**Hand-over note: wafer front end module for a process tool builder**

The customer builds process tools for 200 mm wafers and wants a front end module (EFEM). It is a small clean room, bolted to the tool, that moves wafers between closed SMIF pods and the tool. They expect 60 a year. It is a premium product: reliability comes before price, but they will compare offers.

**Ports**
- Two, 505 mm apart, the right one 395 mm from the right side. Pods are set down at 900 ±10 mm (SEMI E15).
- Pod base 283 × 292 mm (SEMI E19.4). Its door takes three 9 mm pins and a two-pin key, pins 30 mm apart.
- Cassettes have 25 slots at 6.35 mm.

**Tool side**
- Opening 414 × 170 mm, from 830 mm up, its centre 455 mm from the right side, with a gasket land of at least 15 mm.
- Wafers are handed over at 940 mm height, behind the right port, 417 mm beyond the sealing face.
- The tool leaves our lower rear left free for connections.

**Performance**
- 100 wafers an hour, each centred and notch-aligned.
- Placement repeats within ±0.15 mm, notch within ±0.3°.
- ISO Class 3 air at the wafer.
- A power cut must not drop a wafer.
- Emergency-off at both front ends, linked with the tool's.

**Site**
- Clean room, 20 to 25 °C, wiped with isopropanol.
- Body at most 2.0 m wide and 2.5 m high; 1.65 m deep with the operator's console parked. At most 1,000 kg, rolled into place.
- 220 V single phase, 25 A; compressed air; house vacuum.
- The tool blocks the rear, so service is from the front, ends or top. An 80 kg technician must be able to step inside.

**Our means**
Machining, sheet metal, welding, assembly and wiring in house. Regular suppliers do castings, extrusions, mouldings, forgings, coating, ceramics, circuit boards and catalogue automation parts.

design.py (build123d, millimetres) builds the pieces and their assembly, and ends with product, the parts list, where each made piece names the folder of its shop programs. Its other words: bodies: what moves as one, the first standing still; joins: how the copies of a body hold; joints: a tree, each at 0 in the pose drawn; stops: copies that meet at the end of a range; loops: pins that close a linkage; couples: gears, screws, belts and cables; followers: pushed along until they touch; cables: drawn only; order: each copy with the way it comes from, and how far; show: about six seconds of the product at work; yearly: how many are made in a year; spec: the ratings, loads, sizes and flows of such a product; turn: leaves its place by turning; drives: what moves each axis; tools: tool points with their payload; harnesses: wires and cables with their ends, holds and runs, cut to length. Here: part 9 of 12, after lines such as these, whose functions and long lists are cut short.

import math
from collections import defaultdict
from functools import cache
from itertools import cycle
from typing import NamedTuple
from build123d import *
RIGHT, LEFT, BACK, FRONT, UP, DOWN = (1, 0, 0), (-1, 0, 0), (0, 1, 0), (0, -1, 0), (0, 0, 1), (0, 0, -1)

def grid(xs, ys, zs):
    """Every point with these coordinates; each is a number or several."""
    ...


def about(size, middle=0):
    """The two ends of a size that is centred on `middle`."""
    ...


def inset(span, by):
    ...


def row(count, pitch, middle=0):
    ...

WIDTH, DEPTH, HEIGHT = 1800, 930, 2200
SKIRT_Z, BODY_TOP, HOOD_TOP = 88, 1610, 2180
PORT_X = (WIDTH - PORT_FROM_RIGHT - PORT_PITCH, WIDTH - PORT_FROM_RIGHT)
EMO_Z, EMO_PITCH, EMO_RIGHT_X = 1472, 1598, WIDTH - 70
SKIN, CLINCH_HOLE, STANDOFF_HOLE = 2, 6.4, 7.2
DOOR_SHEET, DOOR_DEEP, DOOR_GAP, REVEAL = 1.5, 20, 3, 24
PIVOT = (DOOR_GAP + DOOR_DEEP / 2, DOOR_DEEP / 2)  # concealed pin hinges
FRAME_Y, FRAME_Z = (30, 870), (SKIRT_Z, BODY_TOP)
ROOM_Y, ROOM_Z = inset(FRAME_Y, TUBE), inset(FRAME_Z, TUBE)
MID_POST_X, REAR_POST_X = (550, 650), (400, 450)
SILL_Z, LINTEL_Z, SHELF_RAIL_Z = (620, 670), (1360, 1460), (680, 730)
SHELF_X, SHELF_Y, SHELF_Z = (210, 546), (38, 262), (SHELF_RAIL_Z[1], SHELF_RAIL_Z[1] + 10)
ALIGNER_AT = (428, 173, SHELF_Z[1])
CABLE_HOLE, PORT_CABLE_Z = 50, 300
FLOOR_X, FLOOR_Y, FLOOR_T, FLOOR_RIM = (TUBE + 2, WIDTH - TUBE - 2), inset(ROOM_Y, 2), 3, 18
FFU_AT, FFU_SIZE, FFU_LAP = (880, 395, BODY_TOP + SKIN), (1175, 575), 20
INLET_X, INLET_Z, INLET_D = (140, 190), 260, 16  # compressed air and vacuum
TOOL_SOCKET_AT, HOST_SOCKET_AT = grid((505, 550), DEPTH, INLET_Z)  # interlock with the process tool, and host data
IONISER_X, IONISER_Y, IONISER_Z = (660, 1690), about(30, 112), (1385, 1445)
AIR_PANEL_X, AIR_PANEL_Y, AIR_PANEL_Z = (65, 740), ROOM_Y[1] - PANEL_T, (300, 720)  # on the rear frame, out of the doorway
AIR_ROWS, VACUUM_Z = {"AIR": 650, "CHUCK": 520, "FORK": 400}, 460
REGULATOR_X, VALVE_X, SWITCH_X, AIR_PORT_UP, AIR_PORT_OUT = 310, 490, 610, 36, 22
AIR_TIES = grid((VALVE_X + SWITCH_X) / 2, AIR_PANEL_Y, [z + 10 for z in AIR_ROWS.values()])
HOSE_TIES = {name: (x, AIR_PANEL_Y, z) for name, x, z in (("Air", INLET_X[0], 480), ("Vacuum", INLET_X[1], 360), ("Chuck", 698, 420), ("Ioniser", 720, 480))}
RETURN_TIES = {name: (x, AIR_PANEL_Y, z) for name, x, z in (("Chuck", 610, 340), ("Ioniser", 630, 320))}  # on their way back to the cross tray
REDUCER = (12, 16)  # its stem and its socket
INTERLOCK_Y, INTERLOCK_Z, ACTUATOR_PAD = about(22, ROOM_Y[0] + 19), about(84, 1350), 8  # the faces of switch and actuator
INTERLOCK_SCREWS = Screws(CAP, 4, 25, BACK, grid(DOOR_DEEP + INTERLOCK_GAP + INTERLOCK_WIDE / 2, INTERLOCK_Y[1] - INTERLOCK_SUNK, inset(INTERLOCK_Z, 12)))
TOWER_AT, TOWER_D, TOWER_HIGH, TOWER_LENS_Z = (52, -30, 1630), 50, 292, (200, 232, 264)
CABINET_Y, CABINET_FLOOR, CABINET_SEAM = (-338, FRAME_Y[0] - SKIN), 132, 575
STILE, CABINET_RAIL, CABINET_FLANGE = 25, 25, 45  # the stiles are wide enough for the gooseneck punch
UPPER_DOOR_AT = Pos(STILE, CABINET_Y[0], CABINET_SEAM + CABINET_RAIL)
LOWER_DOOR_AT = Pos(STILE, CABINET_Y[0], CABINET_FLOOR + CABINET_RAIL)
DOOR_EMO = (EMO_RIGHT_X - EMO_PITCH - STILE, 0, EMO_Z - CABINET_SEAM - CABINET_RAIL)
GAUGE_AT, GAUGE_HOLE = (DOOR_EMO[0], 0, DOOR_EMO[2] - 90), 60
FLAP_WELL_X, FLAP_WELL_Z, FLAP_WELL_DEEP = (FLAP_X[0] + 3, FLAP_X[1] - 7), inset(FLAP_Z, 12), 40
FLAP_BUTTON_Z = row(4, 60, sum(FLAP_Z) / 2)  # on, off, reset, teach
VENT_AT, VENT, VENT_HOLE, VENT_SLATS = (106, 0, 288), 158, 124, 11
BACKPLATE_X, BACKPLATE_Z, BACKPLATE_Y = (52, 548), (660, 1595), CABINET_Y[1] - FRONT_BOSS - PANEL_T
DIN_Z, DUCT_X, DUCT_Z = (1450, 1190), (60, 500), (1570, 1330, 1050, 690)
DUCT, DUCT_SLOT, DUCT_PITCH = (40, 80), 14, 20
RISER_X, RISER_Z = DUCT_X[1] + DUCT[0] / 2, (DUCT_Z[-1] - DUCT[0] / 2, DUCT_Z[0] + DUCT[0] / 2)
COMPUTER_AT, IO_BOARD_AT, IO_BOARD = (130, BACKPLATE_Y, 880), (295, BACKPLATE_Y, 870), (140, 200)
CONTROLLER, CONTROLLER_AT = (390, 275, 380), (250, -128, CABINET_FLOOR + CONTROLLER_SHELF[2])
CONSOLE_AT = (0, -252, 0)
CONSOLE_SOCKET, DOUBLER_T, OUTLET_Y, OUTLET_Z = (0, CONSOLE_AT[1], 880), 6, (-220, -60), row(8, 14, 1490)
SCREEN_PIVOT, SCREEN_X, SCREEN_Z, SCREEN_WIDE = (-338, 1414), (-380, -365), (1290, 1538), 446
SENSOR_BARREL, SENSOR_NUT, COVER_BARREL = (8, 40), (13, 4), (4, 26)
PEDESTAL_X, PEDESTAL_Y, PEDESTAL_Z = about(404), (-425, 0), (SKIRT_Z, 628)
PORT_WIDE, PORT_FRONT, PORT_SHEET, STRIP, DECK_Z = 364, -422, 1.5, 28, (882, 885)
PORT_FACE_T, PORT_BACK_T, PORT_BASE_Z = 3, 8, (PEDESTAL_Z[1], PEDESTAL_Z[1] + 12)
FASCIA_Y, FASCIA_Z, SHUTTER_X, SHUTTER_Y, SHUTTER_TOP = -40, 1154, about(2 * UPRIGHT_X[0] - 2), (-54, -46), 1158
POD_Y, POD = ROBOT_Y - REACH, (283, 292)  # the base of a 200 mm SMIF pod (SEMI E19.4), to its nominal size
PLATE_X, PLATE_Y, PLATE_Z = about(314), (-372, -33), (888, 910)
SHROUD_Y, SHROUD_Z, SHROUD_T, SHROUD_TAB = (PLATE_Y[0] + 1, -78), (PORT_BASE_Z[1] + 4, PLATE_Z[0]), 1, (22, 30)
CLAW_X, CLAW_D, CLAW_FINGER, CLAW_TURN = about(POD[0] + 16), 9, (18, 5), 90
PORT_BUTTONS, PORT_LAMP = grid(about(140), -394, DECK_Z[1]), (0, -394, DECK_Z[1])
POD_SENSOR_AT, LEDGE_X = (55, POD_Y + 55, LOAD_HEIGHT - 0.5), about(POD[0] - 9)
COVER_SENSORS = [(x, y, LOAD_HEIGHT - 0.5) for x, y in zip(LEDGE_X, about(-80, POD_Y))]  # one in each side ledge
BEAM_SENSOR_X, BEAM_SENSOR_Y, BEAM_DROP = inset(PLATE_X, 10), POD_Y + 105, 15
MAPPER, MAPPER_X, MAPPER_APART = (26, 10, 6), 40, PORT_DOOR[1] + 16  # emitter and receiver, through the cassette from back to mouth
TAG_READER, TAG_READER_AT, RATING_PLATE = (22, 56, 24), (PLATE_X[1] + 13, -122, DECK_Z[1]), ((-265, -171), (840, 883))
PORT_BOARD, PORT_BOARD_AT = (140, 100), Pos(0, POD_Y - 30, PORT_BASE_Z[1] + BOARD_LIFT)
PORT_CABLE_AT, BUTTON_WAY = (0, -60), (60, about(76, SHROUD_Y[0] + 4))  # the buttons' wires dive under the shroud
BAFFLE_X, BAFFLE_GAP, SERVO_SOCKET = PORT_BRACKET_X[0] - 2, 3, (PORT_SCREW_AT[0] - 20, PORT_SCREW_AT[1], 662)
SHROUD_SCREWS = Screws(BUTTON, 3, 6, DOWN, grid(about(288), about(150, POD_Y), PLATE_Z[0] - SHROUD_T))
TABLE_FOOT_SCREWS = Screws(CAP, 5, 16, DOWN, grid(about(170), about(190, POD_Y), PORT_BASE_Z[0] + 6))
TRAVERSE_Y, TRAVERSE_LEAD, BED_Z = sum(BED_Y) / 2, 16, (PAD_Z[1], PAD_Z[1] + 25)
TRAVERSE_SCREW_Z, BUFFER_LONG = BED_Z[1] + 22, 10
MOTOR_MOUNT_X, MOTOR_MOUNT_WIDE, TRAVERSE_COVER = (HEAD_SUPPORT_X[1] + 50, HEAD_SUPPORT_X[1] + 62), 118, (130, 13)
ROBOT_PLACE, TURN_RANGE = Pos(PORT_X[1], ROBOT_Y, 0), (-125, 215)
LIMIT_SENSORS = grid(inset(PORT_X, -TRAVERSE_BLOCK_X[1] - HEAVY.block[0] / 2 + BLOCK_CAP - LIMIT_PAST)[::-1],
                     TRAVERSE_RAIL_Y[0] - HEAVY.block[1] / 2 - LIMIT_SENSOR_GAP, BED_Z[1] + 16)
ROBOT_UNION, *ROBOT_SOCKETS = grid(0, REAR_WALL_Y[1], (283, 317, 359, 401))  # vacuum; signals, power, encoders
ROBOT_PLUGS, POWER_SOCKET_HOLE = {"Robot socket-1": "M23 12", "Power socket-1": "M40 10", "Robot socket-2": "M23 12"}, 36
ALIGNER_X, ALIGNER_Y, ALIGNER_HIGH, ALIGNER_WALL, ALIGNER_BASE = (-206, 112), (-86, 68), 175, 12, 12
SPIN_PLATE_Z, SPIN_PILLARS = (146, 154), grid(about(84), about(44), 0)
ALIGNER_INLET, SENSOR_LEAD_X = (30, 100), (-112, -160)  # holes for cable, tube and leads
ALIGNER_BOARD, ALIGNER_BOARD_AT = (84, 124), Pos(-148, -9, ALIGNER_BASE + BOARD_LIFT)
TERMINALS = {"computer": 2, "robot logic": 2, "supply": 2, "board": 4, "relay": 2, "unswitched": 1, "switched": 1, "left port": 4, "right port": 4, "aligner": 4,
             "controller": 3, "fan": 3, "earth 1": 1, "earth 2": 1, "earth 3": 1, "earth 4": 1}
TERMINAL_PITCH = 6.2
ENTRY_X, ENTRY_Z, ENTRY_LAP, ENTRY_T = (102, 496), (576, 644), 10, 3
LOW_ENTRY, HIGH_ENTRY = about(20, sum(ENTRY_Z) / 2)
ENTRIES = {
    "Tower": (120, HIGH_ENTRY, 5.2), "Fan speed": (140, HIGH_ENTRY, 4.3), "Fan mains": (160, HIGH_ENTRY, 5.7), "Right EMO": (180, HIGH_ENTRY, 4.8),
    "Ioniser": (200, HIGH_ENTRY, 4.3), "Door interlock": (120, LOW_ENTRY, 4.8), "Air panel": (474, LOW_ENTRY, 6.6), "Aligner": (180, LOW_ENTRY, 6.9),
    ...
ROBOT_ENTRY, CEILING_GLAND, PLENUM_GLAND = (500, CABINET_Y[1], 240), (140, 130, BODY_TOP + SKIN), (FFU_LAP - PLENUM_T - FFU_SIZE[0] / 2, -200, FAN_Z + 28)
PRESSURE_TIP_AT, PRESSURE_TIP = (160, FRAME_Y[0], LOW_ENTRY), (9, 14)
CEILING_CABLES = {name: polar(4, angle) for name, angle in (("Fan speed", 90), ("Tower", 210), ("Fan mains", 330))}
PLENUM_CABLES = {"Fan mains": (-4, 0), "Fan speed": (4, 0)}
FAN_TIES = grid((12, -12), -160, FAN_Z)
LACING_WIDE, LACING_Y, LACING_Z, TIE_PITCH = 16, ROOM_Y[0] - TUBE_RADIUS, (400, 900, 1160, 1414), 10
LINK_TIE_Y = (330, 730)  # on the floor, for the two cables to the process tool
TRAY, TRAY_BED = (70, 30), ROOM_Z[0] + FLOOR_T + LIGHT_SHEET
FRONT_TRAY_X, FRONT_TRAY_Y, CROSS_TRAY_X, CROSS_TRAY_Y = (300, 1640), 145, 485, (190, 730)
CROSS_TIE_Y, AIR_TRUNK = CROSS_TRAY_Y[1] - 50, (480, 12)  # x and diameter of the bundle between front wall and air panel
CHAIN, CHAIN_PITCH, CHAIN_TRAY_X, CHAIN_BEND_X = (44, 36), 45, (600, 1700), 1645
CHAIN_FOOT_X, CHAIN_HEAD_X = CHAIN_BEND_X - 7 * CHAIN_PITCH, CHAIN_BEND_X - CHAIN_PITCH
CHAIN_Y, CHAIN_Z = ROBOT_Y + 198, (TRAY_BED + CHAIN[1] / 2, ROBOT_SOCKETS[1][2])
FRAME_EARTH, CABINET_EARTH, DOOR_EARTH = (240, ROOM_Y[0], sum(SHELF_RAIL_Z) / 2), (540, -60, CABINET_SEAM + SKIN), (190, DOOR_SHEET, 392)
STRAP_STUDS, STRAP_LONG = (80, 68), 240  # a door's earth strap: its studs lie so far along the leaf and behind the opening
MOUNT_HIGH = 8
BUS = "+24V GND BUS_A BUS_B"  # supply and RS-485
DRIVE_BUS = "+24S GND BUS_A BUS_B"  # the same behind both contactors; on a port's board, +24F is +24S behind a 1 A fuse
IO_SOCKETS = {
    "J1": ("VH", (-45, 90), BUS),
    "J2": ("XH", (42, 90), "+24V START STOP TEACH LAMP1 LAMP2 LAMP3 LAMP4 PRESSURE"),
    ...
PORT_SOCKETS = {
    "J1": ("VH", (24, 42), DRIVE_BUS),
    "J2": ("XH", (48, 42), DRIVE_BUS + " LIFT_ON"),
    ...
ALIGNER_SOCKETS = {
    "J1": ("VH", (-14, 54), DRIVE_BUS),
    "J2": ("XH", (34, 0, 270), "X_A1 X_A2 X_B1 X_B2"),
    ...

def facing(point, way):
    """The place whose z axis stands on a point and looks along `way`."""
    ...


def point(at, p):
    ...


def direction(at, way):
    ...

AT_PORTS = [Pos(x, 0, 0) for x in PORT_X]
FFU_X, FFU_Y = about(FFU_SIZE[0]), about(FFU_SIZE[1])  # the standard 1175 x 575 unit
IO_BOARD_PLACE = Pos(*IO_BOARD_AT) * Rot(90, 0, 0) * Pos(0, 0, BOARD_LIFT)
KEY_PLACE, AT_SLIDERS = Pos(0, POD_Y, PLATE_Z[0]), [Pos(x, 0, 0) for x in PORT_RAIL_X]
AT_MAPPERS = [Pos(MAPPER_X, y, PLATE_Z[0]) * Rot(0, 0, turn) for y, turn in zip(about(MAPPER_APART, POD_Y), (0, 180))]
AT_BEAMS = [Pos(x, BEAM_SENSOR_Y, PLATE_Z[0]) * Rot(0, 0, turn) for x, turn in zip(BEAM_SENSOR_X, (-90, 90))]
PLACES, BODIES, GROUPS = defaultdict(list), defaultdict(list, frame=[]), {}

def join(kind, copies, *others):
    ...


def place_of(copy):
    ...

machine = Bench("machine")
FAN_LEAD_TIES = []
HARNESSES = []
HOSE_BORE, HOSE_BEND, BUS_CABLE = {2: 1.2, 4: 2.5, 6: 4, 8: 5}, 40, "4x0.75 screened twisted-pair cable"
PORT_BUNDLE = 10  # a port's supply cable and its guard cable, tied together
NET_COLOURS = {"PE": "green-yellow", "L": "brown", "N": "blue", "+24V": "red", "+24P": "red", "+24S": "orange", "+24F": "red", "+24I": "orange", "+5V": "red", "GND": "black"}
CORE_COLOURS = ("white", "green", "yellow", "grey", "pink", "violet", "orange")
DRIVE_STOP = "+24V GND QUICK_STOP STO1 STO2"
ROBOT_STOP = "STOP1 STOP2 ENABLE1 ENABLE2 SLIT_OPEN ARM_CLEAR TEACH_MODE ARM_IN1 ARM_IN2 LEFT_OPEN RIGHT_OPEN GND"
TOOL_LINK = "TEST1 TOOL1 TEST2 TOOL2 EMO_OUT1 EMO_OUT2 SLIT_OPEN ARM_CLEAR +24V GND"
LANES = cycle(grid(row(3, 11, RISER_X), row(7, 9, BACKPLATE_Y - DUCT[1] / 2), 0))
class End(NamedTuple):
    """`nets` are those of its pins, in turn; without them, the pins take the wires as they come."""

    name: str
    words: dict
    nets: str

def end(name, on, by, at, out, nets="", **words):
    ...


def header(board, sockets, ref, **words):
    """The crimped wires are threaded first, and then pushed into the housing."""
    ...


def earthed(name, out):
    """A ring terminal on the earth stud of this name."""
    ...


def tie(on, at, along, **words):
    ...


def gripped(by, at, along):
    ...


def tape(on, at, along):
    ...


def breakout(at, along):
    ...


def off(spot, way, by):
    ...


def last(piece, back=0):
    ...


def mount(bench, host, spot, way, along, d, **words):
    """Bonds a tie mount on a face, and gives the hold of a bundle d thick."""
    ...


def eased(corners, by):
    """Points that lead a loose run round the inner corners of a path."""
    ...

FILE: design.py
def path_length(points):
    return sum(math.dist(a, b) for a, b in zip(points, points[1:]))


class Harness:
    """It is laid after the latest step of its bench, whose coordinates it uses."""

    def __init__(self, name, bench=machine):
        self.at = bench.at
        self.form = {"name": name, "after": bench.steps[-1]["put"][0], "ends": {}, "holds": {}, "runs": [], "wires": [], "cables": []}
        HARNESSES.append(self.form)

    def node(self, spot):
        words = spot.words if isinstance(spot, End) else spot
        words = {key: point(self.at, v) if key == "at" else direction(self.at, v) if isinstance(v, tuple) else v for key, v in words.items()}
        kind = self.form["ends" if isinstance(spot, End) else "holds"]
        name = spot.name if isinstance(spot, End) else next((n for n, known in kind.items() if known == words), f"hold {len(kind) + 1}")
        kind[name] = words
        return name

    def run(self, *way, bend=0, **words):
        """Ends and holds in turn. Between two stand the points that lead there, the duct's name, and the free length if there is slack.

        Wires are dressed along the points. Hoses, and thick or screened cables, hang free outside the ducts, and take the corners on the radius `bend`.
        """
        stations = [k for k, spot in enumerate(way) if isinstance(spot, (End, dict))]
        for a, b in zip(stations, stations[1:]):
            free, ducts, points = ([v for v in way[a + 1:b] if isinstance(v, kind)] for kind in (int, str, tuple))
            if bend and not ducts:
                first, final = (spot.get("at") for spot in (getattr(way[k], "words", way[k]) for k in (a, b)))
                points = eased([first, *points, final], bend) if final else [*eased([first, *points], bend), points[-1]]
                free = free or [math.ceil(path_length([first, *points, final]) + 0.1)]
            via = [self.node(way[a]), sum(free), *(point(self.at, p) for p in points), self.node(way[b])]
            self.form["runs"].append({"via": via, "dressed": not free, **({"in": ducts[0]} if ducts else {}), **words})
        self.ends = way[0], way[-1]
        return self

    def cores(self, nets, ends):
        """Net, both pins and colour of each."""
        colours = cycle(CORE_COLOURS)
        return [(net, *(str((e.nets or nets).split().index(net) + 1) for e in ends), NET_COLOURS.get(net.rstrip("1234")) or next(colours))
                for net in nets.split()]

    def wires(self, size, nets, amps, *ends):
        """Between two ends, which are those of the latest run if none are named."""
        a, b = ends or self.ends
        self.form["wires"] += [[net, f"{a.name}.{p}", f"{b.name}.{q}", f"{size} {colour}", amps] for net, p, q, colour in self.cores(nets, (a, b))]

    def cable(self, kind, d, nets="", amps=0, *ends):
        a, b = ends or self.ends
        inside = {"cores": [[*core, amps] for core in self.cores(nets, (a, b))]} if nets else {"amps": amps} if amps else {}
        self.form["cables"].append({"kind": kind, "d": d, "from": a.name, "to": b.name, **inside})

    def hose(self, d, *ends):
        self.cable(f"PU hose {d}x{HOSE_BORE[d]}", d, "", 0, *ends)


def laid_after(name):
    """The step of a module's own harness: its lines to the outside are plugged then too, while it is open."""
    return next(form["after"] for form in HARNESSES if form["name"] == name)


def terminal(copy, x, z, by="ferrule", deep=28, **words):
    """An end on the top (z > 0) or the bottom of a device on the backplate, x from its middle."""
    name = copy.lower().replace("-", " ") + (" top" if z > 0 else " bottom")
    return end(name, copy, by, point(place_of(copy), (x, -deep, z)), UP if z > 0 else DOWN, row=RIGHT, **words)


def strip(group, way, **words):
    """A group of the terminal strip: the panel's own wires come from above, the field's from below."""
    counts = list(TERMINALS.values())
    middle = sum(counts[:list(TERMINALS).index(group)]) + (TERMINALS[group] - sum(counts)) / 2
    return terminal("Terminal strip-1", middle * TERMINAL_PITCH, 30 * way[2], deep=22, pitch=TERMINAL_PITCH, **words)


def relay(pins, way, deep, **words):
    return terminal("Safety relay-1", 0, 50 * way[2], f"pluggable 3.81 {pins}", deep, fitted_in_place=True, keyed="coding pins", **words)


def expansion(pins, way, deep):
    socket = terminal("Safety expansion-1", 0, 50 * way[2], f"pluggable 3.81 {pins}", deep, fitted_in_place=True, keyed="coding pins")
    socket.words["row"] = BACK
    return socket


def io(ref):
    return header("Interlock board-1", IO_SOCKETS, ref)


def ducted(a, b):
    """The way between two ends or points of the panel: through the nearest slots, and by the riser from duct to duct."""
    lane, depth, _ = next(LANES)
    tails, halves = [], []
    for spot in (a, b):
        if isinstance(spot, dict):
            tails.append([spot])
            halves.append([])
            continue
        x, y, z = near = spot if not isinstance(spot, End) else (
            point(IO_BOARD_PLACE, (*IO_SOCKETS[spot.name][1], 45)) if "ref" in spot.words else off(spot.words["at"], spot.words["out"], 26))
        level = min(DUCT_Z, key=lambda duct: abs(duct - z))
        wall, inner = (level + by * math.copysign(1, z - level) for by in (DUCT[0] / 2, (lane - RISER_X) / 11 - 12.5))
        shift = (DUCT_PITCH * round(x / DUCT_PITCH) - x) * (z - inner) / (z - wall)
        straight = near is spot or "ref" not in spot.words and abs(shift) < 0.1
        tails.append([spot, *[near][straight:]])
        halves.append([(x + shift, y, inner), (lane, depth, inner)])
    inside = [*halves[0], *reversed(halves[1])]
    if len(inside) == 4 and abs(inside[0][2] - inside[3][2]) < DUCT[0]:
        inside = inside[::3] if abs(inside[0][0] - inside[3][0]) > DUCT_PITCH / 2 else []
    duct = ["Wire duct-1"] if isinstance(b, dict) or path_length(inside) > 5 * DUCT[0] else []
    return *tails[0], *duct, *inside, *reversed(tails[1])


def wire_panel(panel):
    """Mains runs from the main breaker through the filter to two busbars; that of the drives lies behind contactors 1 and 2,
    whose third poles switch the 24 V of ports and aligner. Contactor 3, which only an EMO drops, feeds the fan.

    The earth isn't switched: it passes a through terminal on the main breaker to the earth blocks of the strip.
    """

    def link(name, size, nets, amps, a, b, **words):
        Harness(name, panel).run(*ducted(a, b), **words).wires(f"{size} mm2", nets, amps)

    def branch(k):
        return terminal(f"Circuit breaker-{k}", 0, -42.5, pitch=18)

    def contactor(k, x, way, deep=28):
        return terminal(f"Contactor-{k}", x, 42.5 * way[2], deep=deep, pitch=10)

    link("Filter feed", 4, "L N", 11, terminal("Main breaker-1", -12, 65, pitch=10), terminal("Mains filter-1", -20, -60, pitch=10))
    link("Busbar feed", 4, "L N", 11, terminal("Mains filter-1", -20, 60, pitch=10), terminal("Comb busbar-2", 0, 62, pitch=10))
    link("Main earth", 4, "PE", 0, terminal("Main breaker-1", 8, 65), strip("earth 1", DOWN))
    link("Filter earth", 4, "PE", 0, strip("earth 1", UP), terminal("Mains filter-1", 0, -60))
    link("Contactor feed", 4, "L N", 8, terminal("Mains filter-1", 10, 60, pitch=10), contactor(2, -10, UP))
    link("Contactor link", 4, "L N", 8, contactor(2, -10, DOWN), contactor(1, -10, DOWN))
    link("Drive busbar feed", 4, "L N", 8, contactor(1, -10, UP), terminal("Comb busbar-1", 0, 62, pitch=10))
    link("Robot feed", 1.5, "L1 N1", 5.5, branch(1), strip("controller", UP))
    link("Drive feed", 1.5, "L2 N2", 2.5, branch(2), terminal("Traverse drive-1", 0, 84, "pluggable 5.08 2"))
    link("Drive earth", 1.5, "PE", 0, strip("earth 2", UP), terminal("Traverse drive-1", 20, 84))
    link("Fan branch", 1.5, "L3 N3", 0.8, branch(3), contactor(3, -10, DOWN))
    link("Fan feed", 1.5, "L3 N3", 0.8, contactor(3, -10, UP), strip("fan", UP))
    link("Supply branch", 1.5, "L4 N4", 2.4, branch(4), terminal("Power supply-1", -30, 62.5, pitch=7.5))
    link("Supply earth", 1.5, "PE", 0, strip("earth 3", UP), terminal("Power supply-1", -10, 62.5))
    link("24 V feed", 4, "+24V GND", 17, terminal("Power supply-1", 30, 62.5, pitch=7.5), strip("supply", UP))
    link("Relay supply", 0.75, "+24V GND", 1.6, strip("relay", UP), relay(2, UP, 18))
    link("24 V to contactors", 1.5, "+24P", 7, strip("unswitched", UP), contactor(2, 15, DOWN))
    link("24 V contactor link", 1.5, "+24P", 7, contactor(2, 15, UP), contactor(1, 15, UP))
    link("24 V switched", 1.5, "+24S", 7, contactor(1, 15, DOWN), strip("switched", UP))
    link("Contactor 3 coil", 0.5, "COIL3 GND +24V MIRROR3", 0.2, expansion(4, UP, 60), contactor(3, 0, UP, 62))
    for k in (1, 2):
        link(f"Contactor {k} coil", 0.5, f"COIL{k} GND +24V MIRROR{k}", 0.2, relay(4, UP, 18 + 18 * k), contactor(k, 0, UP, 62))
    link("Computer supply", 0.75, "+24V GND", 2.5, strip("computer", DOWN), terminal("Computer-1", -10, 120, "pluggable 5.08 2"))
    link("Bus master", 0.5, "BUS_A BUS_B", 0.1, terminal("Computer-1", 10, 120, "pluggable 3.81 2", 55), strip("board", UP, nets=BUS), cover="twisted")
    link("Board supply", 0.75, BUS, 1.3, strip("board", DOWN), io("J1"), cover="twisted")
    link("Relay signal", 0.14, IO_SOCKETS["J8"][2], 0.4, relay(4, DOWN, 18), io("J8"))


def entry(name, source):
    """From an end of the panel to the seal in the cabinet's back."""
    x, z, _ = ENTRIES[name]
    y = BACKPLATE_Y - (28 if z == HIGH_ENTRY else 50)
    return *ducted(source, (x, y, z)), gripped("Entry seal-1", (x, FRAME_Y[0] + ENTRY_T / 2, z), BACK)


def laced(x, d, *bars):
    """Ties that hold an upright cable on the lacing bars of these numbers."""
    return [tie(f"Lacing bar-{n}", (x, LACING_Y + d / 2, LACING_Z[n - 1]), UP) for n in bars]


def rising(name, *bars):
    x, z, d = ENTRIES[name]
    return *grid(x, ROOM_Y[0] + 8, (z, SHELF_Z[1])), *laced(x, d, *bars)


def falling(name, lane, x_end, bundle=0):
    """Down the wall, and to the right along a lane of the front tray."""
    x, z, d = ENTRIES[name]
    d = bundle or d
    wall, y = LACING_Y + d / 2, row(6, 10, FRONT_TRAY_Y)[lane]
    channel = ["Front tray-1"] if x_end - x > LACING_Z[0] else []
    return (x, wall, z), *laced(x, d, 1), *channel, (x, wall, 340), (x, y, 240), *grid((x, x_end), y, TRAY_BED + d / 2 + 0.3)


def field_cable(name, kind, nets, amps, source, *way):
    d = ENTRIES[name][2]
    Harness(name).run(*entry(name, source), *way, bend=6 * d if "screened" in kind or d > 8 else 0).cable(kind, d, nets, amps)


def wire_door():
    """The loom of the upper door rises from the deck beside the hinge line."""
    door, well = machine.on(body="upper door"), CABINET_Y[0] + DOOR_SHEET + FLAP_WELL_DEEP
    deck = mount(machine, "Cabinet deck-2", (100, -200, CABINET_SEAM + SKIN), UP, FRONT, 9)
    low, high = (mount(door, "Switch well-1", (102, well, z), BACK, UP, 8) for z in (995, 1295))
    loom, fork = Harness("Upper door"), breakout((RISER_X, BACKPLATE_Y - 70, 980), UP)
    board, safety, earth = io("J2"), relay(5, DOWN, 36, nets="TEST1 LEFT1 TEST2 LEFT2 RESET"), strip("earth 4", DOWN)
    for source in (board, safety, earth):
        loom.run(*ducted(source, fork))
    loom.run(*ducted(fork, (100, -60, deck["at"][2])), deck)
    loom.run(deck, 497, (100, -290, CABINET_SEAM + 15), (100, -280, 800), low, cover="spiral")
    x, y, z = off(point(UPPER_DOOR_AT, DOOR_EARTH), BACK, 4)
    stud = earthed("upper door", UP)
    loom.run(low, (102, well + 12, z + 28), (x, well + 12, z + 40), (x, y + 2, z + 40), stud).wires("2.5 mm2 flex", "PE", 0, earth, stud)
    parts = [(f"Push button-{k + 1}", (sum(FLAP_WELL_X) / 2, FLAP_WELL_DEEP + 40, z), nets)
             for k, (z, nets) in enumerate(zip(FLAP_BUTTON_Z, ("TEACH LAMP4", "RESET LAMP3", "STOP LAMP2", "START LAMP1")))]
    parts += [("Pressure gauge-1", off(GAUGE_AT, BACK, 45), "PRESSURE"), ("EMO guard-2", off(DOOR_EMO, BACK, 42), "TEST1 LEFT1 TEST2 LEFT2")]
    forks = [breakout((102, well + 12, UPPER_DOOR_AT.position.Z + z - 25), UP) for z in FLAP_BUTTON_Z]
    loom.run(low, *forks, high)
    fed = board
    for root, (copy, spot, nets) in zip([*forks, high, high], parts):
        x, y, z = point(UPPER_DOOR_AT, spot)
        loom.run(root, (102, well + 12, z), *grid((102, x), y + 22, z), part := end(copy.lower(), copy, "screw", (x, y, z), BACK, nets + " +24V", row=UP, pitch=4))
        for source in (board, safety):
            loom.wires("AWG24 flex", " ".join(net for net in nets.split() if net in source.nets), 0.02, source, part)
        if "EMO" not in copy:
            loom.wires("AWG24 flex", "+24V", 0.1, fed, part)
            fed = part


def strap_door(name):
    """The earth crosses the hinge in a hanging loop."""
    jamb, leaf = earthed(name + " jamb", DOWN), earthed(name, DOWN)
    corners = [off(off(e.words["at"], e.words["row"], 12), DOWN, STRAP_LONG / 2 - 15) for e in (jamb, leaf)]
    Harness(f"{name.capitalize()} earth").run(jamb, STRAP_LONG, *corners, leaf, bend=35).wires("4 mm2 flex", "PE", 0)


def plumb_gauge():
    """The chamber's pressure reaches the gauge through a tube that twists beside the door's hinge line."""
    d, mouth = 4, off(PRESSURE_TIP_AT, FRONT, PRESSURE_TIP[1])
    lane, tap_at = STILE + PIVOT[0] + 30, point(UPPER_DOOR_AT * Pos(*GAUGE_AT), (-GAUGE_HOLE / 2, DOOR_SHEET + MOUNT_HIGH + d / 2, 0))
    door = mount(GROUPS["upper door"], "Upper door-1", (lane - STILE, DOOR_SHEET, GAUGE_AT[2] - 180), BACK, UP, d)
    deck = mount(GROUPS["cabinet"], "Cabinet deck-2", (lane, -240, CABINET_SEAM + SKIN), UP, BACK, d)
    door["at"] = point(UPPER_DOOR_AT, door["at"])
    Harness("Gauge tube").run(end("gauge", "Pressure gauge-1", "fitting", tap_at, LEFT), (lane, *tap_at[1:]), door, 672, (lane, -300, 900), (lane, -295, deck["at"][2]), deck,
                              off(deck["at"], BACK, 40), off(mouth, FRONT, 125), end("chamber", "Pressure tip-1", "fitting", mouth, FRONT), bend=25).hose(d)


def wire_cabinet():
    wire_door()
    strap_door("lower door")
    plumb_gauge()
    top = CONTROLLER_AT[2] + CONTROLLER[2]
    inlet, bus, network = (end("controller", "Robot controller-1", plug, (x, -70, top), UP, row=RIGHT) for plug, x in (("C13", 300), ("RJ45", 260), ("RJ45", 140)))
    Harness("Controller mains").run(*ducted(strip("controller", DOWN), off(inlet.words["at"], UP, 100)), inlet).cable("3x1.5 cable", 7.1, "L1 N1 PE", 5.5)
    Harness("Drive bus").run(*ducted(terminal("Traverse drive-1", 0, 84, "RJ45", 62), off(bus.words["at"], UP, 100)), bus).cable("Cat6", 5.5)
    Harness("Controller network").run(terminal("Computer-1", 10, -120, "RJ45", 45), 181, network).cable("Cat6", 5.5)
    x, y, z = off(CABINET_EARTH, UP, 4)
    Harness("Cabinet earth").run(*ducted(strip("earth 3", DOWN), (x - 60, y, z + 4)), earthed("deck", LEFT)).wires("4 mm2", "PE", 0)
    lead = end("fan", "Filter fan-1", "lead", point(LOWER_DOOR_AT * Pos(*VENT_AT), (-VENT_HOLE / 2, 45, -50)), LEFT)
    Harness("Filter fan").run(*ducted(io("J7"), (120, -72, CABINET_SEAM - 12)), *FAN_LEAD_TIES, 266, (40, -285, CABINET_SEAM - 12),
                              (40, -285, 480), off(lead.words["at"], LEFT, 25), lead).cable("2x0.25 cable", 3.8, "+24V COOLING", 0.25)


def wire_air_panel():
    """Its loom crosses the floor in a trunk that two hoses share; gives the harness and the trunk's front and rear ties."""
    (trunk, thick), board = AIR_TRUNK, io("J6")
    (front,), rear = laced(trunk, thick, 1), mount(GROUPS["floor"], "Cross tray-1", (trunk, CROSS_TIE_Y, TRAY_BED), UP, BACK, thick)
    loom, ties = Harness("Air panel"), [tie("Air panel-1", off(spot, FRONT, 3.5), UP) for spot in AIR_TIES]
    (x, y, _), (lane, level, _) = ties[0]["at"], ENTRIES["Air panel"]
    loom.run(*entry("Air panel", board), (lane, front["at"][1], level), off(front["at"], UP, 40), front, cover="sleeve")
    loom.run(front, "Cross tray-1", off(front["at"], DOWN, 100), *grid(trunk, (260, 560), TRAY_BED + thick / 2 + 0.8), rear, cover="ties")
    loom.run(rear, off(rear["at"], BACK, 30), (trunk - 5, 740, 280), (trunk + 20, y, 335), (x, y, 365), ties[-1], cover="sleeve")
    loom.run(*reversed(ties))
    fed = board
    for k, ((line, z), root) in reversed(list(enumerate(zip(AIR_ROWS.items(), ties), 1))):
        valve = end(f"valve {k}", f"Solenoid valve-{k}", "spring", (VALVE_X + 9, y - 8, z + 32), RIGHT, f"+24V {line}_SET {line}_VENT", row=UP, pitch=3.5)
        switch = end(f"switch {k}", f"Pressure switch-{k}", "spring", (SWITCH_X, y - 8, z + 15), UP, f"+24V GND {line}_OK", row=LEFT, pitch=3.5)
        loom.run(root, (x, y, z + 32), valve).wires("AWG24", f"{line}_SET {line}_VENT", 0.05, board, valve)
        loom.run(root, (x, y, z + 36), (SWITCH_X, y - 8, z + 36), switch).wires("AWG24", f"{line}_OK", 0.01, board, switch)
        for net, a, b in (("+24V", fed, valve), ("+24V", valve, switch), ("GND", fed, switch)):
            loom.wires("AWG24", net, 0.3, a, b)
        fed = switch
    return loom, front, rear

def wire_chamber():
    strap_door("service door")
    x, z, d = ENTRIES["Mains"]
    held = mount(GROUPS["floor"], "Cross tray-1", (x, CROSS_TIE_Y, TRAY_BED), UP, BACK, d)
    field_cable("Mains", "3x4 cable", "L N PE", 11, terminal("Main breaker-1", 8, -65, deep=50, pitch=18), (x, 79, z), *laced(x, d, 1), (x, 79, 300),
                "Cross tray-1", *grid(x, (260, 560), TRAY_BED + d / 2 + 0.3), held, off(held["at"], BACK, 40), (x, 810, INLET_Z),
                gripped("Mains gland-1", (x, DEPTH + 15, INLET_Z), BACK), 35,
                End("supply", {"by": "open", "at": (x, DEPTH + 50, INLET_Z), "out": FRONT}, ""))
    x, y, z = off(FRAME_EARTH, BACK, 4)
    Harness("Frame earth").run(*entry("Frame earth", strip("earth 2", DOWN)), (x, y + 2, LOW_ENTRY), earthed("frame", DOWN)).wires("4 mm2", "PE", 0)

    for k, (side, x) in enumerate(zip(("Left", "Right"), PORT_X)):
        name, y = f"{side} port", PORT_CABLE_AT[1]
        _, bar, *way, foot = falling(name, k, x - 170, PORT_BUNDLE)
        low = mount(GROUPS["floor"], "Front tray-1", (x - 100, foot[1], TRAY_BED), UP, RIGHT, PORT_BUNDLE)
        high = mount(GROUPS["port wall"], "Port wall-1", (x, 0, 485), FRONT, UP, PORT_BUNDLE)
        loom, bend = Harness(name), 6 * ENTRIES[name][2]
        loom.run(bar, *way, foot, low, off(low["at"], RIGHT, 100), *grid(x, (foot[1], y), PORT_CABLE_Z), off(high["at"], DOWN, 60), high, bend=bend, cover="ties")
        for line, kind, amps, source, ref, free in ((name, BUS_CABLE, 3, strip(name.lower(), DOWN), "J1", 490),
                                                    (name + " guard", "8x0.14 cable", 0.02, expansion(8, DOWN, 58 + 34 * k), "J7", 493)):
            socket = header(f"Port board-{k + 1}", PORT_SOCKETS, ref, after=laid_after(f"{side} lift servo"))
            over, above = (point(AT_PORTS[k] * PORT_BOARD_AT, (*PORT_SOCKETS[ref][1], z)) for z in (110, 40))
            loom.run(*entry(line, source), (*bar["at"][:2], ENTRIES[line][1]), bar, bend=bend)
            loom.run(high, free, off(high["at"], UP, 40), *grid(x, y, (PEDESTAL_Z[1] - 20, over[2])), over, above, socket, bend=bend)
            loom.cable(kind, ENTRIES[line][2], socket.nets, amps, source, socket)
    x, z, _ = ENTRIES["Aligner"]
    _, y, level = point(Pos(*ALIGNER_AT), (0, ALIGNER_INLET[0] + 4, ALIGNER_INLET[1]))
    above = point(Pos(*ALIGNER_AT) * ALIGNER_BOARD_AT, (*ALIGNER_SOCKETS["J1"][1], 40))
    field_cable("Aligner", BUS_CABLE, DRIVE_BUS, 1, strip("aligner", DOWN), 505, *grid(x, y, (z, level)), (*above[:2], level), above,
                header("Aligner board-1", ALIGNER_SOCKETS, "J1", after=laid_after("Spin motor")))

    def servo(x, deep, plug):
        return terminal("Traverse drive-1", x, -84, plug, deep, fitted_in_place=True, keyed="coding pins")

    for k, (name, socket, (x, y, z)) in enumerate(zip(("Head limit", "Tail limit"), (20, -20), LIMIT_SENSORS)):
        field_cable(name, "3x0.25 cable", "+24V GND LIMIT", 0.02, servo(socket, 18, "pluggable 3.81 3"), *falling(name, 3 - k, x - 20),
                    (x, FRONT_TRAY_Y - 10, z), end("sensor", f"Limit sensor-{k + 1}", "lead", (x, y - SENSOR_BARREL[1], z), FRONT))
    for name, kind, nets, amps, source, lane, x in (
            ("Traverse motor", "4x0.75 screened cable", "U V W PE", 2.5, servo(0, 66, "pluggable 5.08 4"), 5, MOTOR_MOUNT_X[1] + 45),
            ("Traverse encoder", "4x0.14 screened twisted-pair cable", "+5V GND DATA+ DATA-", 0.2, servo(0, 42, "pluggable 3.81 4"), 4, MOTOR_MOUNT_X[1] + 85)):
        *way, foot = falling(name, lane, FRONT_TRAY_X[1] - 80)
        field_cable(name, kind, nets, amps, source, *way, foot, (x, foot[1], TRAVERSE_SCREW_Z),
                    end("motor", "Traverse motor-1", "lead", (x, TRAVERSE_Y - 30, TRAVERSE_SCREW_Z), FRONT))

    x, y, z = INTERLOCK_SCREWS.points[0][0], INTERLOCK_Y[1] - 9, INTERLOCK_Z[0]
    field_cable("Door interlock", "4x0.25 cable", "+24V GND OSSD1 OSSD2", 0.05, relay(4, DOWN, 72), (120, 102, LOW_ENTRY), (130, 102, 760), *laced(130, 4.8, 2, 3),
                (130, 92, 1200), (x, y + 6, z - 50), end("switch", "Door interlock-1", "lead", (x, y, z), DOWN))
    y, z = sum(IONISER_Y) / 2, LACING_Z[3] + 4
    field_cable("Ioniser", "3x0.25 cable", IO_SOCKETS["J5"][2], 0.4, io("J5"), *rising("Ioniser", 2, 3), (200, 82, z), *(tie("Lacing bar-4", (x, LACING_Y + 2.2, z), RIGHT) for x in (300, 480)),
                (560, y, z + 8), end("bar", "Ioniser-1", "M8 3", (IONISER_X[0], y, z + 8), LEFT))
    ties = [mount(machine, "Lintel-1", (x, 62, LINTEL_Z[1]), UP, RIGHT, 4.8) for x in row(5, 240, 1170)]
    field_cable("Right EMO", "4x0.25 cable", "TEST1 RIGHT1 TEST2 RIGHT2", 0.02, relay(4, DOWN, 54), *rising("Right EMO", 2, 3, 4), *grid((180, 655), 86, EMO_Z), *ties,
                *grid((1690, EMO_RIGHT_X), 100, EMO_Z), end("emo", "EMO guard-1", "screw", (EMO_RIGHT_X, 42, EMO_Z), BACK, row=UP, pitch=4, after="EMO guard-1"))


def wire_hood():
    """Three cables share the gland in the ceiling, and the fan's two that in the plenum."""

    def through_ceiling(name):
        x, y, _ = off(CEILING_GLAND, CEILING_CABLES[name], 1)
        return *rising(name, 2, 3, 4), (x, y, BODY_TOP - 50), gripped("Cable gland-1", (x, y, BODY_TOP + 20), UP), (x, y, BODY_TOP + 80)

    x, z = TOWER_AT[0], TOWER_AT[2] + 40
    field_cable("Tower", "5x0.25 cable", IO_SOCKETS["J3"][2], 0.2, io("J3"), *through_ceiling("Tower"), (x, 60, z), end("tower", "Tower body-1", "lead", (x, 0, z), BACK))
    for (x, y, z), (name, kind, nets, amps, source) in zip(FAN_TIES, (
            ("Fan mains", "3x0.75 cable", "L3 N3 PE", 0.8, strip("fan", DOWN)), ("Fan speed", "3x0.25 cable", IO_SOCKETS["J4"][2], 0.01, io("J4")))):
        wall, lane, level = off(PLENUM_GLAND, BACK, shift := PLENUM_CABLES[name][0])
        side = mount(GROUPS["plenum"], "Plenum-1", (-290, FFU_Y[0] + FFU_LAP, level + 3 * shift), BACK, RIGHT, ENTRIES[name][2])
        side |= {"at": point(Pos(*FFU_AT), side["at"]), "after": side["tie"]}  # tied while the plenum is open
        before, gland, inside, turn, held, bend, lead = (point(Pos(*FFU_AT), p) for p in (
            *grid((wall - 70, wall - 15, wall + 40), lane, level), (x, lane, z + 4), *grid(x, (y, y + 60, -49.5), z + ENTRIES[name][2] / 2)))
        field_cable(name, kind, nets, amps, source, *through_ceiling(name), before, gripped("Plenum gland-1", gland, RIGHT), inside,
                    off(side["at"], LEFT, 40), side, off(side["at"], RIGHT, 40), turn,
                    tie("Fan bridge-1", held, BACK, after="Fan stator-1"), bend, end("fan", "Fan stator-1", "lead", lead, FRONT))


def wire_stops():
    """Stop category 1: the drives brake at once; torque and mains go 0.3 s later, and the logic of both stays on.

    With the controller's key at teach, the pendant's enabling switch stands in for the service door, at low speed.
    A port that is neither shut nor covered trips the relay like the door. The arm enters a port only while it is fully open,
    and the relay gives a port's lift its torque only while the arm is drawn in.
    """
    stop_input = terminal("Traverse drive-1", 0, 84, "pluggable 3.81 5", 90, keyed="coding pins")
    Harness("Drive stop").run(*ducted(relay(5, UP, 72), stop_input)).wires("0.5 mm2", DRIVE_STOP, 0.5)
    for name, source, x, kind, d, nets, amps in (
            ("Robot stop", relay(12, DOWN, 90), 360, "12x0.14 cable", 5.7, ROBOT_STOP, 0.02),
            ("Robot logic", strip("robot logic", DOWN), 220, "2x0.75 cable", 5.6, "+24V GND", 1.5)):
        spot = x, -70, CONTROLLER_AT[2] + CONTROLLER[2]
        socket = end("controller", "Robot controller-1", f"pluggable 3.81 {len(nets.split())}", spot, UP, row=RIGHT, keyed="coding pins")
        Harness(name).run(*ducted(source, off(spot, UP, 100)), socket).cable(kind, d, nets, amps)


def wire_tool():
    """Each machine's EMO stops the other, and an unplugged tool stops the robot. The arm reaches out only while the slit is open, and reports when it is clear."""
    for name, kind, nets, source, plug, spot, deep in (
            ("Tool interlock", "10x0.25 cable", TOOL_LINK, relay(10, UP, 90), end("socket", "Tool socket-1", "solder", None, FRONT, row=RIGHT, pitch=1.6), TOOL_SOCKET_AT, 14),
            ("Host", "Cat6", "", terminal("Computer-1", 10, -120, "RJ45", 75, fitted_in_place=True), end("socket", "Host socket-1", "RJ45", None, FRONT, row=RIGHT), HOST_SOCKET_AT, 24)):
        x, z, d = ENTRIES[name]
        plug.words["at"] = off(spot, FRONT, deep)
        near, far = (mount(GROUPS["floor"], "Floor-1", (x, y, ROOM_Z[0] + FLOOR_T), UP, BACK, d) for y in LINK_TIE_Y)
        wall, level, lane = LACING_Y + d / 2, near["at"][2], LINK_TIE_Y[1] + ENTRIES["Host"][0] - x + 50
        Harness(name).run(*entry(name, source), (x, wall, z), *laced(x, d, 1), (x, wall, 300), (x, 240, level), near, far, (x, lane, level),
                          (spot[0] - 110, lane, INLET_Z), (spot[0], lane, INLET_Z), plug, bend=5 * d).cable(kind, d, nets, 0.02 if nets else 0)


def lines(axis, kinds):
    return " ".join(f"{axis}_{kind}" for kind in kinds)


# The robot's three sockets: signals, power, encoders
ROBOT_AXES, ENCODER, BRAKE = ("LIFT", "TURN", "REACH"), ("5V", "0V", "DATA+", "DATA-"), "BRAKE+ BRAKE-"
ROBOT_NETS = (f"+24V GND GRIP {BRAKE}", " ".join(lines(axis, "UVW") for axis in ROBOT_AXES) + " PE", " ".join(lines(axis, ENCODER) for axis in ROBOT_AXES))


def wire_chain():
    """Three cables from the controller and the fork's vacuum reach the robot through the energy chain."""
    loom, (x, _, z), low = Harness("Traverse chain"), ROBOT_ENTRY, TRAY_BED + 9
    start, joined = breakout((x, -30, z), BACK), breakout((SWITCH_X + 290, CHAIN_Y, low), RIGHT)
    foot, head = (tie(copy, (pin - CHAIN_PITCH - 10, CHAIN_Y, level), RIGHT)
                  for copy, pin, level in zip(("Energy chain-1", "Chain end link-1"), (CHAIN_FOOT_X + 4, CHAIN_HEAD_X), CHAIN_Z))
    held = mount(GROUPS["floor"], "Cross tray-1", (x, CROSS_TIE_Y, TRAY_BED), UP, BACK, 16)
    loom.run(start, "Cross tray-1", (x, 120, z), *grid(x, (260, 560), low), held, "Chain tray-1", (x, CHAIN_Y, held["at"][2]), off(joined["at"], LEFT, 260), joined,
             "Chain tray-1", (CHAIN_FOOT_X - 220, CHAIN_Y, low), off(foot["at"], LEFT, 50), foot, cover="ties")
    loom.run(foot, round(2 * CHAIN_BEND_X - foot["at"][0] - head["at"][0] + math.pi * (CHAIN_Z[1] - CHAIN_Z[0]) / 2), head, chain=True)
    kinds = (("5x0.25 robot cable", 5.2, 0.3), ("10x0.75 screened robot cable 600 V", 9.9, 1.6),
             ("12x0.14 screened twisted-pair robot cable", 6.5, 0.2))
    for name, (kind, d, amps), nets, spot, (socket, plug) in zip(("signals", "power", "encoders"), kinds, ROBOT_NETS, ROBOT_SOCKETS, ROBOT_PLUGS.items()):
        level = z + spot[2] - CHAIN_Z[1]
        a = end(f"controller {name}", "Robot controller-1", plug, (CONTROLLER_AT[0] + CONTROLLER[0] / 2, -200, level), RIGHT, exit=BACK, keyed="insert coding",
                fitted_in_place=True)
        b = end(f"robot {name}", socket, plug, point(ROBOT_PLACE, off(spot, BACK, 20)), BACK, keyed="insert coding",
                exit=tuple(Vector(90, 0, CHAIN_Z[1] - spot[2]).normalized()))
        aside = 10 if level != z else -9  # the power plug is the longest, and lies in line
        loom.run(a, 159 + aside, start).run(head, 128 + aside, b).cable(kind, d, nets, amps, a, b)
    a = air_port("Pressure switch-3", RIGHT)
    b = end("robot vacuum", "Reducing union-1", "fitting", point(ROBOT_PLACE, off(ROBOT_UNION, BACK, 14)), BACK)
    loom.run(a, (SWITCH_X + 70, AIR_Y, AIR_ROWS["FORK"]), (SWITCH_X + 70, CHAIN_Y, low + 8), joined, bend=HOSE_BEND)
    loom.run(head, off(head["at"], LEFT, 30), *grid((PORT_X[1] + 60, PORT_X[1]), CHAIN_Y, ROBOT_UNION[2]), b, bend=HOSE_BEND).hose(6, a, b)


AIR_Y = AIR_PANEL_Y - AIR_PORT_UP


def air_port(copy, way, up=0):
    """The inlet (LEFT) or an outlet (RIGHT) of a part on the air panel."""
    return end("inlet" if way is LEFT else "outlet", copy, "fitting", off(point(place_of(copy), (0, up, AIR_PORT_UP)), way, AIR_PORT_OUT), way)


def plumb():
    """Each line runs from its union through regulator, valve and pressure switch."""
    def on_panel(name, d):
        return tie("Air panel-1", off(HOSE_TIES[name], FRONT, d / 2), UP)

    def to_front(name, d, level):
        """From an outlet at this level down the panel's right edge, back along its foot, and down toward the cross tray."""
        down, back = on_panel(name, d), tie("Air panel-1", off(RETURN_TIES[name], FRONT, d / 2), RIGHT)
        x, (_, y, z) = down["at"][0], back["at"]
        return (x, AIR_Y + 10, level), down, (x, y, z), back, off(back["at"], LEFT, 50), (AIR_TRUNK[0] + 3 * d, 740, 280)

    for k, (name, z) in enumerate((("Air", AIR_ROWS["AIR"]), ("Vacuum", VACUUM_Z))):
        union, hold = end("union", f"Bulkhead union-{k + 1}", "fitting", (INLET_X[k], DEPTH - 22, INLET_Z), FRONT), on_panel(name, 8)
        Harness(f"{name} supply").run(union, (*hold["at"][:2], INLET_Z), hold, (INLET_X[k], AIR_Y + 15, z),
                                      air_port(f"{name} regulator-1", LEFT), bend=HOSE_BEND).hose(8)
    for k, (line, regulator, up) in enumerate((("Air", "Air", 0), ("Chuck", "Vacuum", 10), ("Fork", "Vacuum", -10))):
        valve = f"Solenoid valve-{k + 1}"
        a, b = air_port(f"{regulator} regulator-1", RIGHT, up), air_port(valve, LEFT)
        Harness(f"{line} valve tube").run(a, off(a.words["at"], RIGHT, 30), off(b.words["at"], LEFT, 30), b, bend=HOSE_BEND).hose(6)
        Harness(f"{line} switch tube").run(air_port(valve, RIGHT), air_port(f"Pressure switch-{k + 1}", LEFT), bend=HOSE_BEND).hose(6)

    x, y, z = MID_POST_X[0] + 40, sum(IONISER_Y) / 2, LACING_Z[3] - 11
    holds = [mount(machine, "Front middle post-1", (x, ROOM_Y[0], level), BACK, UP, 6, path=way_in)
             for level, way_in in ((640, [(0, 400, 0), (0, 0, 320)]), (960, None), (1280, None))]
    ioniser, beside = end("bar", "Ioniser-1", "fitting", (IONISER_X[0], y, z), LEFT), (x, y - 10, z)
    x, y, z, under = ALIGNER_X[0], ALIGNER_INLET[0] - 4, ALIGNER_INLET[1], SHELF_Z[0] - SHELF_Z[1]
    spot, *inside = (point(Pos(*ALIGNER_AT), p) for p in (
        (x + 8, y, under), *grid(x - 65, y, (under - 10, z)), (-135, y, z), (-135, -50, z), *grid(0, (-50, -8), SPIN_PLATE_Z[0] - 75)))
    hold = mount(machine, "Aligner shelf-1", spot, DOWN, LEFT, 4, path=[(0, 0, -20), (0, 300, 0), (0, 0, 250)])
    (loom, front, rear), air, outlet = wire_air_panel(), air_port("Pressure switch-1", RIGHT), air_port("Pressure switch-2", RIGHT).words
    join("clamp", stem := machine.put("Plug-in reducer", facing(outlet["at"], RIGHT), RIGHT), outlet["on"])
    reducer = end("reducer", stem, "fitting", off(outlet["at"], RIGHT, REDUCER[1]), RIGHT, after=stem)
    spindle = end("spindle", "Spin motor-1", "fitting", inside[-1], FRONT, after=laid_after("Spin motor"))
    dip, rise = off(rear["at"], BACK, 55), off(front["at"], UP, 50)
    loom.run(air, *to_front("Ioniser", 6, AIR_ROWS["AIR"]), dip, rear, bend=HOSE_BEND)
    loom.run(front, rise, off(holds[0]["at"], DOWN, 70), *holds, beside, ioniser, bend=HOSE_BEND).hose(6, air, ioniser)
    loom.run(reducer, *to_front("Chuck", 4, AIR_ROWS["CHUCK"]), dip, rear, bend=22)
    loom.run(front, rise, off(hold["at"], RIGHT, 160), hold, *inside[:-1], spindle, bend=22).hose(4, reducer, spindle)


def wire_console():
    socket = end("arm", "Console wall plate-1", "USB-C", CONSOLE_SOCKET, RIGHT, row=UP)
    x, y, z = off(CONSOLE_SOCKET, RIGHT, 60)
    source = terminal("Computer-1", -10, -120, "USB-C", 130)
    Harness("Console").run(source, 365, off(source.words["at"], DOWN, 70), (x, y, COMPUTER_AT[2] - 180), (x + 10, y, z), socket, bend=25).cable("USB cable", 4.5, amps=1)
    Harness("Screen", machine.on(Pos(*CONSOLE_AT))).run(
        end("arm", "Console column-1", "lead", (-312, 20, 1402), BACK), 180, *grid(-312, 80, (1402, 1330)),
        end("screen", "Screen-1", "USB-C", (SCREEN_X[1], 80, 1330), RIGHT, row=BACK)).cable("USB cable", 4.5, amps=1)


def wire_port(port, side, fixed):
    """fixed: the hold on the port's back from which the plate's loop hangs."""
    board = last("Port board")
    x, y = TABLE_FOOT_SCREWS.points[-1][:2]
    rear_pillar, front_pillar, front = last("Port pillar"), last("Port pillar", 1), 2 * POD_Y - y
    moving = mount(GROUPS[f"{side} shroud"], last("Port left shroud"), (SHROUD_T - BAFFLE_X, -29, 850), RIGHT, UP, 5)

    def start(ref, high=40):
        return header(board, PORT_SOCKETS, ref), point(PORT_BOARD_AT, (*PORT_SOCKETS[ref][1][:2], high))

    def harness(name):
        return Harness(f"{side.capitalize()} {name}", port)

    harness("lift servo").run(*start("J2"), (48, *SERVO_SOCKET[1:]),
                              end("servo", last("Port motor"), "M8 5", SERVO_SOCKET, LEFT)).cable("5x0.34 twisted-pair cable", 5.3, PORT_SOCKETS["J2"][2], 2.1)
    harness("key motor").run(*start("J3"), (x - 12, y, 720), tie(rear_pillar, (x - 12, y, 750), UP), (x - 12, y, 790), (0, POD_Y, 800),
                             end("motor", last("Key motor"), "lead", point(KEY_PLACE, (0, 0, -62)), DOWN), cover="sleeve").wires("AWG26", PORT_SOCKETS["J3"][2], 0.2)
    tail = off(POD_SENSOR_AT, DOWN, SENSOR_BARREL[1])
    harness("pod sensor").run(*start("J5"), (x, y - 12, 730), tie(rear_pillar, (x, y - 12, 770), UP), (x, y - 12, 790), off(tail, DOWN, 30),
                              end("sensor", last("Pod sensor"), "lead", tail, DOWN)).cable("3x0.14 cable", 3, PORT_SOCKETS["J5"][2], 0.02)

    loom, (plug, above), (lane, dive), z = harness("port buttons"), start("J6"), BUTTON_WAY, DECK_Z[1] - 30
    fork = breakout((35, PORT_LAMP[1], z - 60), UP)
    loom.run(plug, above, (x - 12, front, above[2]), tie(front_pillar, (x - 12, front, 668), UP), *grid(lane, inset(dive, 14)[::-1], sum(PORT_BASE_Z) / 2),
             (lane, PORT_LAMP[1], 680), fork, cover="sleeve")
    fed = plug
    for k, nets in ((0, "LOAD LAMP1"), (2, "PAUSE LAMP3"), (1, "UNLOAD LAMP2")):
        at = (*(*PORT_BUTTONS, PORT_LAMP)[k][:2], z)
        button = end(f"button {k + 1}", last("Port button", 2 - k), "solder", at, DOWN, nets + " +24F", row=RIGHT, pitch=4)
        loom.run(fork, off(at, DOWN, 25), button).wires("AWG26", nets, 0.02, plug, button)
        loom.wires("AWG26", "+24F", 0.05, fed, button)
        fed = button
    edge, well, _ = TAG_READER_AT
    reader = end("reader", last("Tag reader"), "solder", TAG_READER_AT, DOWN, "+24F GND BUS_A BUS_B", row=BACK, pitch=1.2)
    held = [tape(last("Port deck"), (edge, along, DECK_Z[0] - 1.5), BACK) for along in (PLATE_Y[0] + 20, well - 60)]
    loom.run(fork, off(fork["at"], UP, 15), (edge, PORT_LAMP[1], z - 45), (edge, PORT_LAMP[1], z + 15), *held,
             *grid(edge, (well - 35, well), DECK_Z[0] - 14), reader, cover="twisted").wires("AWG26", reader.nets, 0.1, plug, reader)

    # A hanging loop follows the plate; under it the wires keep clear of the cassette
    loom, (plug, above), plate, z = harness("port plate"), start("J4", 70), last("Port plate"), PLATE_Z[0] - 2
    loom.run(plug, above, (12 - x, y, 760), tie(last("Port pillar", 2), (12 - x, y, 800), UP), (12 - x, y, 862), (*fixed["at"][:2], 862), fixed, cover="braid")
    loom.run(fixed, 410, *eased([fixed["at"], *((*hold["at"][:2], 660) for hold in (fixed, moving)), moving["at"]], 36), moving, cover="braid")
    aisle = sum(SHUTTER_Y) / 2 - 9
    corner, middle = tape(plate, (moving["at"][0], -46, z), BACK), tape(plate, (0, aisle, z), RIGHT)
    roots = [tape(plate, (x, BEAM_SENSOR_Y + 3, z), FRONT) for x in LEDGE_X]
    left, right = ([(side * (BAFFLE_X - 9), -72, z), (side * (BAFFLE_X - 6), -81, z), (x, -90, z)] for side, x in zip((-1, 1), LEDGE_X))
    loom.run(moving, (*moving["at"][:2], z - 4), corner, *left, roots[0])
    loom.run(corner, (corner["at"][0], aisle, z), middle, (BAFFLE_X - 14, aisle, z), *right, roots[1])
    beams, lane = [], LEDGE_X[1]
    for k, (root, x, at, spot, nets) in enumerate(zip(roots, CLAW_X, AT_BEAMS, COVER_SENSORS, ("+24F GND", "+24F GND BEAM")), 1):
        inward, ledge, under = math.copysign(1, -x), root["at"][0], z - 32
        claw = end(f"claw {k}", last("Claw motor", 2 - k), "solder", (x + 2 * inward, POD_Y + 6, PLATE_Z[0] - 22), BACK, row=UP, pitch=4)
        loom.run(root, (ledge, -125, z - 8), (x + 2 * inward, -175, z - 20), claw).wires("AWG28 PTFE flex", f"CLAW{k}_A CLAW{k}_B", 0.1, plug, claw)
        lead = point(at, (0, 0, -BEAM_DROP - MAPPER[1] / 2))
        beams.append(end(f"beam {k}", last("Protrusion sensor", 2 - k), "lead", lead, DOWN, nets, pitch=0.8))
        loom.run(root, (ledge, -122, z - 4), *grid(lead[0], (-126, lead[1]), under), beams[-1])
        tail = off(spot, DOWN, COVER_BARREL[1])
        cover = end(f"cover {k}", last("Cover sensor", 2 - k), "lead", tail, DOWN, pitch=0.8)
        loom.run(root, *grid(ledge, (-120, tail[1] + 25), z - 4), *grid(ledge, (tail[1] + 20, tail[1]), tail[2] - 12), cover).wires("AWG28 PTFE flex", f"TEST{k} COVER{k}", 0.01, plug, cover)
    emitter, receiver = (end(f"mapper {k + 1}", last("Mapping sensor", 1 - k), "lead", point(at, (MAPPER[0] / 2, 0, -2)), direction(at, RIGHT), nets, pitch=0.8)
                         for k, (at, nets) in enumerate(zip(AT_MAPPERS, ("+24F GND", "+24F GND MAP"))))
    held = [tape(plate, (x, POD_Y + y, z), FRONT) for x, y in ((lane, 10), (lane + 8, -40), (lane, -112))]
    front_tab, rear_tab = (grid(lane, about(SHROUD_TAB[1] + 6, y)[::-1], z - 3) for _, y, _ in SHROUD_SCREWS.points[:2])
    loom.run(roots[1], *rear_tab, held[0], (lane, POD_Y - 18, z), held[1], *front_tab, held[2], (lane, emitter.words["at"][1], z), emitter)
    loom.run(middle, off(receiver.words["at"], LEFT, 12), receiver)
    for unit, net in ((beams[1], "BEAM"), (receiver, "MAP")):
        loom.wires("AWG28 PTFE flex", net, 0.01, plug, unit)
    for a, b in ((plug, beams[0]), beams, (plug, receiver), (receiver, emitter)):
        loom.wires("AWG28 PTFE flex", "+24F GND", 0.1, a, b)
